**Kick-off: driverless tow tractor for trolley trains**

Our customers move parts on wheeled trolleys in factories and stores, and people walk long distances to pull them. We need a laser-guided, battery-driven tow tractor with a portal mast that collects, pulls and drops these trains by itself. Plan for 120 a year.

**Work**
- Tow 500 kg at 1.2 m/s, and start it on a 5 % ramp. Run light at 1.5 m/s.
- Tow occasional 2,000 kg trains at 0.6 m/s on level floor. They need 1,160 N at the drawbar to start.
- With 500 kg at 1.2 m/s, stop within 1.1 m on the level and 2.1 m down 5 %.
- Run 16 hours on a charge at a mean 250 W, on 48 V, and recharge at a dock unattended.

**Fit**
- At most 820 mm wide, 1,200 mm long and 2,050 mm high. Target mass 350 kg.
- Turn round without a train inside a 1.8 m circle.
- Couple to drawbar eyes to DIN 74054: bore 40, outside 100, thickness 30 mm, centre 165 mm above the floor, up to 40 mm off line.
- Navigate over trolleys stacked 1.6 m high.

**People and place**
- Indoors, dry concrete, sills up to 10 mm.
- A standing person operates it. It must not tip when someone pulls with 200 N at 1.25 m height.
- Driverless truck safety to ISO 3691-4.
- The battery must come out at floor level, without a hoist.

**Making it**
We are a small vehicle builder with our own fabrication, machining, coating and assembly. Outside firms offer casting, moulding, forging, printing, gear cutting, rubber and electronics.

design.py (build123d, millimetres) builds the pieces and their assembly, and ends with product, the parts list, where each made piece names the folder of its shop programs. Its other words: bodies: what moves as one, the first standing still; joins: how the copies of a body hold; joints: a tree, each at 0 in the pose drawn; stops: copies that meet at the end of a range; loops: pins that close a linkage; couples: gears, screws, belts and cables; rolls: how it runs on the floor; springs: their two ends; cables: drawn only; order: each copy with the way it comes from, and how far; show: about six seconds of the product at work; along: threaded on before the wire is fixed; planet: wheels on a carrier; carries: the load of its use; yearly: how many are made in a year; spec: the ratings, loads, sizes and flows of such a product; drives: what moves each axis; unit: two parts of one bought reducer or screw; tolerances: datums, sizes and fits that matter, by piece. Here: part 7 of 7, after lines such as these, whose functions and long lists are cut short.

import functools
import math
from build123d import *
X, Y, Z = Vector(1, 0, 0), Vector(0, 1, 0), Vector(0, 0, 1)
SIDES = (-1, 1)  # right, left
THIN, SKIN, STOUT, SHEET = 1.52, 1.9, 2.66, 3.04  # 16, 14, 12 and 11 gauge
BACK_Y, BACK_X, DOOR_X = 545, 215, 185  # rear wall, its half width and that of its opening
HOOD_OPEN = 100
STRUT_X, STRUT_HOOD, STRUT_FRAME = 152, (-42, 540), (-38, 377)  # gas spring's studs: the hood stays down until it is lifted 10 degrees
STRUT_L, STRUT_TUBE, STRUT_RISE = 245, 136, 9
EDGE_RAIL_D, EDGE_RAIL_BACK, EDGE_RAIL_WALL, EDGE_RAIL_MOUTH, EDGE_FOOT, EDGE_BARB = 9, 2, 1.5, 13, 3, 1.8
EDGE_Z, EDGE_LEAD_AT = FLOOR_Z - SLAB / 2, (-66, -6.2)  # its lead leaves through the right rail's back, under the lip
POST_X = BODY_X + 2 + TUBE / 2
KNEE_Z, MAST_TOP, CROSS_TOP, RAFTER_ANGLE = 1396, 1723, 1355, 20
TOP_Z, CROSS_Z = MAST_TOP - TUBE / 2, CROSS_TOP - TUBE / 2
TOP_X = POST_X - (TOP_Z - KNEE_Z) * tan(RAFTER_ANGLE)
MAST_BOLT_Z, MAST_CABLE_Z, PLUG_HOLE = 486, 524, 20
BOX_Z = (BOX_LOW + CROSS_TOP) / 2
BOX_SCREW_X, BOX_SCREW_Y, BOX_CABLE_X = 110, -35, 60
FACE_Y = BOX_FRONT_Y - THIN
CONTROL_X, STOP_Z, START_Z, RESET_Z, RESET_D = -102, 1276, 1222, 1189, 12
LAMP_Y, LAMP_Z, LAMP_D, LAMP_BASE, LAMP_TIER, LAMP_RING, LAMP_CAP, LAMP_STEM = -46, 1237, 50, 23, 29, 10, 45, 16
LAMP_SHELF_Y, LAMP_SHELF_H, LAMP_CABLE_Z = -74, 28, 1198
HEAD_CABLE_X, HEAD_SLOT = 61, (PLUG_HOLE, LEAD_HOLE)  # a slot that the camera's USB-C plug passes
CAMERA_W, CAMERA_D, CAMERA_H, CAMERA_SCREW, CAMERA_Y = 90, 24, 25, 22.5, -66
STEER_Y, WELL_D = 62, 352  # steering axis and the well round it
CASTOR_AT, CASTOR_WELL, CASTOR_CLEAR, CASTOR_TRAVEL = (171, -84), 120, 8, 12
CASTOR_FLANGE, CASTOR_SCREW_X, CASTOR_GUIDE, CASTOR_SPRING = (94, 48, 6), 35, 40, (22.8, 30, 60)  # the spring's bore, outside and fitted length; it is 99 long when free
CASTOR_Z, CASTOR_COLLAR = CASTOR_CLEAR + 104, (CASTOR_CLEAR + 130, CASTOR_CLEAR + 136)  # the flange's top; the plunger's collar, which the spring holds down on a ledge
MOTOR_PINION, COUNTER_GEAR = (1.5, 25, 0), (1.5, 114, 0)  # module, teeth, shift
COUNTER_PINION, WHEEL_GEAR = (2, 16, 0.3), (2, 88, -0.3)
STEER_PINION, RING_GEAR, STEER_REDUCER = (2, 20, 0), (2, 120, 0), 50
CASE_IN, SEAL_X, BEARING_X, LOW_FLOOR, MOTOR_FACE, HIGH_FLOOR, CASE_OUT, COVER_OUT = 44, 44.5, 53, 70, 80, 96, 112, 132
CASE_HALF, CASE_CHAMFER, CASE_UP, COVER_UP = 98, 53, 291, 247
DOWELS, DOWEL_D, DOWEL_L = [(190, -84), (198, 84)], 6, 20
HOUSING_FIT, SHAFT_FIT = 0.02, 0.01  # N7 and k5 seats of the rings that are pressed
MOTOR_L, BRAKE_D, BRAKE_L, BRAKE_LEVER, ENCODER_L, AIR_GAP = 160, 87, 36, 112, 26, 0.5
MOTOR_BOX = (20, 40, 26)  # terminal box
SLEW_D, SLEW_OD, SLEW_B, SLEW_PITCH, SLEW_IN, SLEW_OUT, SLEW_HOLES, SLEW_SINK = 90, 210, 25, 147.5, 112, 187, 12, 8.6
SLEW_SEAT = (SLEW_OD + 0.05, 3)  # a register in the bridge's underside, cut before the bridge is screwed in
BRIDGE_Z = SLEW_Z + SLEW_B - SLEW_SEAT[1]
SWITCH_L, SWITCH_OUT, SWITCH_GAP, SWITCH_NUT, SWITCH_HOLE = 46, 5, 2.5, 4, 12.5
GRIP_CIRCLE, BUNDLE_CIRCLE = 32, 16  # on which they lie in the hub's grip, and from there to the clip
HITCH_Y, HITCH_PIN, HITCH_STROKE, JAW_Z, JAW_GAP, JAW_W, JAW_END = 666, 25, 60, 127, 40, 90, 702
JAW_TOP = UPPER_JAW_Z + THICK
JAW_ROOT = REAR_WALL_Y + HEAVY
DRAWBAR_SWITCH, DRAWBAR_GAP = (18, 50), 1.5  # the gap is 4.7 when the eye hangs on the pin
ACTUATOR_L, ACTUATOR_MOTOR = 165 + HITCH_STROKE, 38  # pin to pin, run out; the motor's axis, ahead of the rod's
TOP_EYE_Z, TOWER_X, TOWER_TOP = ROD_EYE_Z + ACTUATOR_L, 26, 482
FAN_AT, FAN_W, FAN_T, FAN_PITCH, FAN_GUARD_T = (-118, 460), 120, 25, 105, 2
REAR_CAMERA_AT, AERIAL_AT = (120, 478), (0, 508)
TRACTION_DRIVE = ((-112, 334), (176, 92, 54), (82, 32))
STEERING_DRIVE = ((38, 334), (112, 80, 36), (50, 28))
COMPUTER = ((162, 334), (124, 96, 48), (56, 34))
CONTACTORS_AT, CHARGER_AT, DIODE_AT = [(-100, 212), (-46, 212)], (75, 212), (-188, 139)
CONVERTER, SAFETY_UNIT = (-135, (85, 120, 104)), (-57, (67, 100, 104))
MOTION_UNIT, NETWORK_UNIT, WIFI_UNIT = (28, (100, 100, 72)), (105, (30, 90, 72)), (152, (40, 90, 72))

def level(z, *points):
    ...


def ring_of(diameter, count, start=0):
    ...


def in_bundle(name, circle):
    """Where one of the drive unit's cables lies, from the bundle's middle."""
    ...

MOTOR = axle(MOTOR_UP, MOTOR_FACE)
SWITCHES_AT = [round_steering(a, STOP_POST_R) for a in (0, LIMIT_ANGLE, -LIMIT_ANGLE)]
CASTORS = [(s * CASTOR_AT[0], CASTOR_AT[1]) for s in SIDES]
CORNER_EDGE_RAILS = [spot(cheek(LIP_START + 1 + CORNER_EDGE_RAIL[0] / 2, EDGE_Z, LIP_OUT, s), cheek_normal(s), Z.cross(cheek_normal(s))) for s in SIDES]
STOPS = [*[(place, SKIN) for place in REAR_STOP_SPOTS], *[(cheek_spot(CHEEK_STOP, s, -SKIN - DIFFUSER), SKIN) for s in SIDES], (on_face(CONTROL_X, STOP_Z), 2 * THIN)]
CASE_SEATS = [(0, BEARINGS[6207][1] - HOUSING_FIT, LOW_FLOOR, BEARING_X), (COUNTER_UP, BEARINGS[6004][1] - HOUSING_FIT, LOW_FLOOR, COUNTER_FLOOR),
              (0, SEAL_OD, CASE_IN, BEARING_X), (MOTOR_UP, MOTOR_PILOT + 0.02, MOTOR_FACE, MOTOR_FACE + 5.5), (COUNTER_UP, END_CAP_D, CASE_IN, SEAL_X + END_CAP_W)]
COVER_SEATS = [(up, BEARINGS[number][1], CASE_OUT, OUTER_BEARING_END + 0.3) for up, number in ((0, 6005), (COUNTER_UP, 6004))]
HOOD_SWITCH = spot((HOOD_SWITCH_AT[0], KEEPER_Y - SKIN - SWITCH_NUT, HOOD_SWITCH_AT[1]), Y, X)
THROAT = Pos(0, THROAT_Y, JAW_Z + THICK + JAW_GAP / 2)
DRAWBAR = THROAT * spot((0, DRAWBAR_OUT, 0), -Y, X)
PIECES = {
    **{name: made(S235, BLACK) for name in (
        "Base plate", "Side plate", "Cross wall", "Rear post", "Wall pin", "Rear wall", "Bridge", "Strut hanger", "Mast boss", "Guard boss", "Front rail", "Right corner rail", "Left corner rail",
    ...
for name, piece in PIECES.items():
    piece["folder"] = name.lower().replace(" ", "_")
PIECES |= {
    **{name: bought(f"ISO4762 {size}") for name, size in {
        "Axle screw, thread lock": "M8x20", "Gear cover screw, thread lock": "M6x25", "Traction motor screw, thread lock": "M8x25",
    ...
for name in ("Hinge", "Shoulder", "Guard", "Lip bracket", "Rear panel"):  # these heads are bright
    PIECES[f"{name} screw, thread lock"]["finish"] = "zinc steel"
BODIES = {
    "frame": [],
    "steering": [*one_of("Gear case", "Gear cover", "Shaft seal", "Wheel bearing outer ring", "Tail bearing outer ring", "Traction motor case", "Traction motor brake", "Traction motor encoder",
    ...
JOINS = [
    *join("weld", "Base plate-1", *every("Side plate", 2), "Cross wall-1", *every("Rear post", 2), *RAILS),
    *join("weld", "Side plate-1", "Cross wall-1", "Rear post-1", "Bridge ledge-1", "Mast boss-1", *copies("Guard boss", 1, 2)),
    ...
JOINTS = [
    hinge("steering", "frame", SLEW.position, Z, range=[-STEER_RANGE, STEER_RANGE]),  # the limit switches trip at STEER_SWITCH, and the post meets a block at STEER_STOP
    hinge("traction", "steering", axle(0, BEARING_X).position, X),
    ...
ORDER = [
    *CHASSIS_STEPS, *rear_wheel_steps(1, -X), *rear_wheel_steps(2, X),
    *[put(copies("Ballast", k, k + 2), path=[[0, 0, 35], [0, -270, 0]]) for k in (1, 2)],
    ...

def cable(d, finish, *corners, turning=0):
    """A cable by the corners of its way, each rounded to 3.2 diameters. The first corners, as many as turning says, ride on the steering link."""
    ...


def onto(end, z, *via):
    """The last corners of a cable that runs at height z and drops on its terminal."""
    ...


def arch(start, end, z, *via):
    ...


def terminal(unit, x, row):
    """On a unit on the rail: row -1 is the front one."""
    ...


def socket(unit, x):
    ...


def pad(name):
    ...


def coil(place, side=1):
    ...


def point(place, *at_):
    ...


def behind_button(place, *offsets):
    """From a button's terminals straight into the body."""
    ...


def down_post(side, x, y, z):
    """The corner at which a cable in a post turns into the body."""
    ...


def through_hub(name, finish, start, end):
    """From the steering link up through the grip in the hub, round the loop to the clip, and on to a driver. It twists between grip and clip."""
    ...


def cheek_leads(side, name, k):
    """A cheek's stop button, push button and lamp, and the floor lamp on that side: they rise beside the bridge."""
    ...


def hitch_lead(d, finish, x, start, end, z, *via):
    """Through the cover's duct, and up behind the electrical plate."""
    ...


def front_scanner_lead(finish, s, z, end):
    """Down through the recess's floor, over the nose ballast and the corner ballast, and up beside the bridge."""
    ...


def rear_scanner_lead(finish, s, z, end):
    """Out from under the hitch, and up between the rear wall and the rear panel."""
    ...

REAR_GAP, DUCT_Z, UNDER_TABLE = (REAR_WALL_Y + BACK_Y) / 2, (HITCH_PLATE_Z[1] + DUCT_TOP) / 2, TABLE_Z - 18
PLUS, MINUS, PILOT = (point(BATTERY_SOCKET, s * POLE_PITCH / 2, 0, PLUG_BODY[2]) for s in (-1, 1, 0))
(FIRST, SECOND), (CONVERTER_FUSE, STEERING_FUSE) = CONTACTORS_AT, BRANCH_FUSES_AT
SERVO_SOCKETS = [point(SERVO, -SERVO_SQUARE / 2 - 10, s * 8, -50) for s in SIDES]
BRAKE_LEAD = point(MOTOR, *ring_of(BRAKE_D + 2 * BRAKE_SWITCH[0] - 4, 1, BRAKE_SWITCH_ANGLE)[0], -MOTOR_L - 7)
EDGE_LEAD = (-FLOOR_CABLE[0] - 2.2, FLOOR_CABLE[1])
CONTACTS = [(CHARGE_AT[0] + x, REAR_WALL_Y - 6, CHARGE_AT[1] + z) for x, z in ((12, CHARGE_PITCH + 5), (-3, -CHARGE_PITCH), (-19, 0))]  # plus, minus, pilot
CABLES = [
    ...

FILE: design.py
    # Motors, brake and encoders
    *[through_hub(name, "orange", [point(MOTOR, 65, -in_bundle(name, GRIP_CIRCLE)[1], 1 + MOTOR_BOX[2] - MOTOR_L)], socket(TRACTION_DRIVE, x)) for name, x in zip("UVW", (-8, -17, -26))],
    through_hub("brake", "orange", [BRAKE_LEAD, *level(UNDER_TABLE, BRAKE_LEAD, (GRIP_CIRCLE / 2, BRAKE_LEAD[1]))], socket(TRACTION_DRIVE, 1)),
    through_hub("encoder", "green", level(UNDER_TABLE, (MOTOR_FACE - MOTOR_L - BRAKE_L - 2, STEER_Y - 20), (-100, STEER_Y - 27), (-30, STEER_Y - 27)), socket(TRACTION_DRIVE, 8)),
    through_hub("steering", "orange", [SERVO_SOCKETS[1], *level(UNDER_TABLE, SERVO_SOCKETS[1], (0, STEER_Y + 46))], socket(STEERING_DRIVE, -14)),
    through_hub("feedback", "green", [SERVO_SOCKETS[0], *level(UNDER_TABLE, SERVO_SOCKETS[0], (12, STEER_Y + 58))], socket(STEERING_DRIVE, 0)),
    # 24 V
    *[cable(4, "blue", *arch(terminal(CONVERTER, x, 1), terminal(unit, -10, 1), z)) for x, unit, z in ((32, SAFETY_UNIT, 504), (20, MOTION_UNIT, 509), (8, NETWORK_UNIT, 528), (-4, WIFI_UNIT, 533))],
    cable(4, "blue", *arch(terminal(CONVERTER, 16, -1), socket(COMPUTER, -38), 532)),
    cable(4, "blue", *arch(terminal(CONVERTER, 28, -1), pad("24 V"), 538, (pad("24 V")[0], 330))),
    *[cable(4, "blue", *arch(terminal(CONVERTER, x, -1), end, z)) for x, end, z in ((-14, socket(TRACTION_DRIVE, 21), 502), (8, socket(STEERING_DRIVE, 33), 510))],
    # Stop circuit
    *[cable(4, "yellow", *behind_button(STOPS[k][0], 14), *[(s * 190, 420, 508), (s * 150, 390, 524)], *onto(terminal(SAFETY_UNIT, 4 * s - 9, -1), 524)) for k, s in enumerate(SIDES)],
    *[cable(4, "yellow", *arch(terminal(SAFETY_UNIT, x, -1), coil(at_), 553)) for x, at_ in ((-18, FIRST), (0, SECOND), (4, CHARGER_AT))],
    cable(4, "yellow", (PILOT[0], PILOT[1] + 6, PILOT[2]), (-38, PILOT[1] + 6, PILOT[2]), (-38, 524, 380), *onto(terminal(SAFETY_UNIT, 19, 1), 502, (-38, 524))),  # charge enable
    cable(3.5, "yellow", CONTACTS[2], (*CONTACTS[2][:2], 376), (108, REAR_GAP + 3, 398), *onto(terminal(SAFETY_UNIT, 24, 1), 500, (108, REAR_GAP + 3), (90, 516), (-33, 516))),  # pilot loop
    cable(3.5, "yellow", *arch(socket(TRACTION_DRIVE, -3), terminal(SAFETY_UNIT, -30, -1), 504)),  # the brake's release switch
    hitch_lead(3.5, "yellow", 19, [point(DRAWBAR, 0, 0, DRAWBAR_SWITCH[1]), (0, JAW_ROOT + 8, THROAT.position.Z), (0, JAW_ROOT + 8, JAW_TOP + 6), (19, JAW_ROOT + 18, DUCT_Z)], terminal(SAFETY_UNIT, 29, 1), 525),
    *[cable(4, "yellow", *arch(terminal(SAFETY_UNIT, x, -1), end, 506)) for x, end in ((-9, socket(TRACTION_DRIVE, 40)), (18, socket(STEERING_DRIVE, 12)))],

    cable(4, "yellow", *[point(CORNER_EDGE_RAILS[0], EDGE_LEAD_AT[0], EDGE_LEAD_AT[1] - drop, out) for drop, out in ((0, EDGE_RAIL_D - EDGE_RAIL_WALL - EDGE_FOOT), (0, -20), (16, -44))],
          (*EDGE_LEAD, EDGE_Z + EDGE_LEAD_AT[1] - 16), *onto(terminal(SAFETY_UNIT, -14, 1), 542, EDGE_LEAD, (-222, 30), (-222, 420))),
    *[cable(4, "green", *arch(start, terminal(SAFETY_UNIT, x, -1), 501)) for start, x in ((socket(TRACTION_DRIVE, 28), 23), (socket(STEERING_DRIVE, 19), 28))],
    cable(4, "yellow", point(HOOD_SWITCH, 0, 0, SWITCH_L), point(HOOD_SWITCH, 0, 0, SWITCH_L + 20), (-172, -19, 440), *onto(terminal(SAFETY_UNIT, -23, -1), 558, (-172, -19), (-140, 60), (-140, 340))),
    cable(4, "yellow", *arch(terminal(SAFETY_UNIT, 9, -1), pad("hitch stop"), 547, (pad("hitch stop")[0] - 40, 300))),
    front_scanner_lead("yellow", -1, 563, terminal(SAFETY_UNIT, -28, -1)), front_scanner_lead("green", 1, 563, terminal(NETWORK_UNIT, -13, -1)),
    rear_scanner_lead("yellow", -1, 526, terminal(SAFETY_UNIT, 14, 1)), rear_scanner_lead("green", 1, 522, terminal(NETWORK_UNIT, -13, 1)),
    # Mast
    cable(6, "black", (0, 0, MAST_TOP + STOUT), *level(TOP_Z - 6, (0, 0), (TOP_X, 0)), (POST_X + 2, 0, KNEE_Z), down_post(1, 2, 0, -4), *onto(terminal(NETWORK_UNIT, 8, -1), MAST_CABLE_Z - 4, (250, 0), (250, 396))),
    cable(4, "black", *level(MAST_TOP + STOUT + CAMERA_H / 2, (CAMERA_W / 2, CAMERA_Y), (HEAD_CABLE_X, CAMERA_Y), (HEAD_CABLE_X, 0)), (HEAD_CABLE_X, 0, TOP_Z + 3), (TOP_X, 6, TOP_Z + 3), (POST_X + 6, 6, KNEE_Z),
          down_post(1, 6, 6, 2), *onto(socket(COMPUTER, 36), MAST_CABLE_Z + 2, (257, 6), (257, socket(COMPUTER, 0)[1]))),
    cable(5, "black", (BOX_CABLE_X, -40, BOX_Z + 32), *level(CROSS_Z, (BOX_CABLE_X, -40), (BOX_CABLE_X, 0), (POST_X - 3, 0)), (POST_X - 3, -5, 1200), down_post(1, -3, -5, 3),
          *onto(terminal(NETWORK_UNIT, 0, -1), MAST_CABLE_Z + 3, (243, -5), (243, 385))),
    *[cable(4, "yellow", (CONTROL_X + x, y, z), (-BOX_CABLE_X + dx, y, z), *level(CROSS_Z + dz, (-BOX_CABLE_X + dx, y), (-BOX_CABLE_X + dx, dx), (-POST_X, dx)), down_post(-1, 0, dx, -4),
            *onto(terminal(SAFETY_UNIT, dx, 1), MAST_CABLE_Z - 4, (dx - 246, dx), (dx - 246, 410), (-150, 440)))
      for x, y, z, dx, dz in ((9.9, -38, STOP_Z + 12, -2.2, 0), (9.9, -38, START_Z, 2.2, 0))],
    cable(4, "yellow", (CONTROL_X, FACE_Y + 20, RESET_Z), (CONTROL_X, -38, RESET_Z), (CONTROL_X, -38, START_Z - 19)),
    cable(4, "grey", (-POST_X, LAMP_Y, LAMP_Z - 14), *level(LAMP_CABLE_Z, (-POST_X, LAMP_Y), (-POST_X, 4)), down_post(-1, 0, 4, 4), *onto(pad("stack light"), MAST_CABLE_Z + 4, (-236, 4), (-236, -23), (112, -23), (112, pad("stack light")[1]))),
    # Board
    *cheek_leads(-1, "right", 1), *cheek_leads(1, "left", 2),
    *[cable(3.5, "black", *arch((*p, BRIDGE_Z - SWITCH_OUT + SWITCH_L), pad(f"{name} switch"), 534, *via))
      for p, name, via in zip(SWITCHES_AT, ("home", "right", "left"), ([(20, 168), (110, 168)], [(-110, -12), (104, -12), (104, 169)], [(138, 155)]))],
    hitch_lead(5, "black", 14, [(14, HITCH_Y - ACTUATOR_MOTOR, z) for z in (TOP_EYE_Z - 100, DUCT_Z)], pad("hitch actuator"), 530, (14, 470), (208, 400), (208, 250)),
    cable(3.5, "black", *arch(terminal(SAFETY_UNIT, 14, -1), pad("drawbar switch"), 525, (202, 330), (202, 250))),
    cable(3.5, "grey", *arch((FAN_AT[0], BACK_Y - FAN_T + 8, FAN_AT[1] + FAN_W / 2), pad("fan"), 536, (-80, 470), (196, 380), (196, pad("fan")[1] + 30))),
    # CAN, Ethernet, camera and aerial
    cable(4, "violet", PILOT, (-32, *PILOT[1:]), (-32, 524, 380), *onto(terminal(MOTION_UNIT, -36, 1), 484, (-32, 524))),
    *[cable(4, "violet", *arch(terminal(MOTION_UNIT, x, -1), end, 478)) for x, end in ((-40, socket(TRACTION_DRIVE, 15)), (10, socket(STEERING_DRIVE, 26)))],
    cable(4, "violet", *arch(terminal(MOTION_UNIT, 24, -1), pad("CAN"), 530, (200, 300), (200, 220))),
    *[cable(4, "green", *arch(terminal(NETWORK_UNIT, x, row), end, 484)) for x, row, end in ((-8, -1, socket(COMPUTER, -20)), (0, 1, terminal(MOTION_UNIT, 36, 1)), (8, 1, terminal(WIFI_UNIT, 10, 1)))],
    cable(4, "green", *arch(terminal(NETWORK_UNIT, -8, 1), terminal(SAFETY_UNIT, 8, 1), 517)),
    cable(4, "black", (REAR_CAMERA_AT[0], BACK_Y + SKIN, REAR_CAMERA_AT[1]), (REAR_CAMERA_AT[0], 505, REAR_CAMERA_AT[1]), (REAR_CAMERA_AT[0], 470, 494), *onto(socket(COMPUTER, 0), 494, (REAR_CAMERA_AT[0] + 10, 420))),
    cable(3, "black", (AERIAL_AT[0], BACK_Y + SKIN - 12, AERIAL_AT[1]), *onto(terminal(WIFI_UNIT, 0, 1), AERIAL_AT[1], (AERIAL_AT[0], 505), (130, 505))),
]


def seat(up, d, mouth, floor, size, position):
    return {"at": [up, 0, (mouth + floor) / 2], "d": d, "size": size, "position": position, "ra": 1.6}


def bearing_seats(seats):
    return [seat(*bore, "JS6", 0.04) for bore in seats]


def dowel_holes(d, z):
    return [{"at": [*p, z], "d": d, "size": "JS7", "position": 0.03} for p in DOWELS]


SEAT_SPOT = ring_of(SLEW_OUT, 1, 15)[0]  # on the bridge's seat, between two screws
# In case and cover alike, the joint face, the bearing seats and the dowel holes are cut in one set-up. The motor's register is clocked from the seal's bore.
TOLERANCES = {
    "Gear case": {"general": "ISO 2768-mK", "datums": [[COVER_UP, 60, CASE_OUT], [0, 0, BEARING_X + 5]],
                  "features": [*bearing_seats(CASE_SEATS[:2]), seat(*CASE_SEATS[2], "H8", 0.04), seat(*CASE_SEATS[3], "JS7", 0.06), seat(*CASE_SEATS[4], "H8", 0.2),
                               *dowel_holes(DOWEL_D - HOUSING_FIT, CASE_OUT - 5)]},
    "Gear cover": {"general": "ISO 2768-mK", "datums": [[COVER_UP - 30, 60, CASE_OUT], [0, 0, CASE_OUT + 5]], "features": bearing_seats(COVER_SEATS) + dowel_holes(DOWEL_D + 0.02, CASE_OUT + 5)},
    "Bridge": {"general": "ISO 2768-mK", "datums": [[SEAT_SPOT[0], STEER_Y + SEAT_SPOT[1], SLEW_SEAT[1]], [0, STEER_Y, SLEW_SEAT[1] - 1]],
               "features": [{"at": [0, STEER_Y, SLEW_SEAT[1] - 1], "d": SLEW_SEAT[0], "size": "JS8"}, {"at": [-SEAT_SPOT[0], STEER_Y - SEAT_SPOT[1], SLEW_SEAT[1]], "place": 0.02}]},
    "together": [["Gear case", "Turntable"]],
}

product = {
    "name": "Autonomous mobile robot: laser-guided tow tractor with portal mast",
    "yearly": 120,
    "pieces": PIECES,
    "bodies": BODIES,
    "joins": JOINS,
    "joints": JOINTS,
    "stops": [{"joint": "hood", "at": 0, "between": ["Hood middle-1", "Hood pad-1"]}, {"joint": "hood", "at": HOOD_OPEN, "between": ["Gas spring rod-1", "Gas spring tube-1"]},
              *[{"joint": f"{side} castor plunger", "at": end, "between": [f"Castor plunger-{k}", f"Castor guide-{k}"]} for k, side in enumerate(("right", "left"), 1) for end in (0, CASTOR_TRAVEL)]],
    "springs": [{"copy": f"Castor spring-{k + 1}", "from": [f"{side} castor plunger", [*CASTORS[k], CASTOR_COLLAR[1]]], "to": ["frame", [*CASTORS[k], CASTOR_COLLAR[1] + CASTOR_SPRING[2]]]}
                for k, side in enumerate(("right", "left"))],
    "loops": [{"between": ["gas spring rod", "frame"], "at": [STRUT_X + STRUT_RISE, *STRUT_FRAME], "axis": list(X)}],
    "couples": [
        {"follows": "countershaft", "drive": "traction", "ratio": -WHEEL_GEAR[1] / COUNTER_PINION[1], "between": ["Countershaft-1", "Wheel gear-1"]},
        {"follows": "traction rotor", "drive": "countershaft", "ratio": -COUNTER_GEAR[1] / MOTOR_PINION[1], "between": ["Motor pinion-1", "Counter gear-1"]},
        {"follows": "steering pinion", "drive": "steering", "ratio": RING_GEAR[1] / STEER_PINION[1], "between": ["Steering pinion-1", "Ring gear-1"], "planet": True},
        {"follows": "steering rotor", "drive": "steering pinion", "ratio": STEER_REDUCER, "between": ["Steering reducer input-1", "Steering reducer output-1"], "unit": True},
    ],
    "drives": [
        {"joint": "traction", "by": ["Traction motor case-1", "Traction motor rotor-1"], "rated": 108, "peak": 216, "speed": 685, "brake": True},  # 1.5 m/s, with gears that pass 90 %
        {"joint": "steering", "by": ["Steering motor case-1", "Steering motor rotor-1"], "rated": 100, "peak": 200, "speed": 60},  # limited by the driver, to spare the reducer
        {"joint": "hitch", "by": ["Hitch actuator case-1", "Hitch actuator rod-1"], "rated": 300, "peak": 300, "speed": 25, "brake": True},
    ],
    "rolls": {"along": list(-Y), "wheels": [["traction", "Drive tyre-1"], ["right wheel", "Rear tyre-1"], ["left wheel", "Rear tyre-2"]], "driven_by": "traction"},
    "carries": [{"on": ["Hitch pin-1"], "newtons": 1160, "way": list(Y)}],
    "tolerances": TOLERANCES,
    "spec": {"grams": 350000, "volts": 48, "watts": 250, "run_hours": 16},  # watts: the mean draw; the traction motor is rated 1500
    "cables": CABLES,
    "order": ORDER,
    "show": [{"move": {"lock": 90}, "seconds": 0.2}, {"move": {"hood": HOOD_OPEN}, "seconds": 0.6}, {"move": {"hood": 0}, "seconds": 0.6}, {"move": {"lock": 0}, "seconds": 0.2},
             {"light": True, "seconds": 0.2}, {"move": {"steering": 80}, "seconds": 0.6}, {"move": {"steering": -60}, "seconds": 0.9}, {"move": {"steering": 0}, "seconds": 0.5},
             {"move": {"hitch": HITCH_STROKE, "traction": -140}, "seconds": 1.1}, {"move": {"hitch": 0}, "seconds": 0.5}, {"move": {"traction": 300}, "seconds": 1.5}],
}
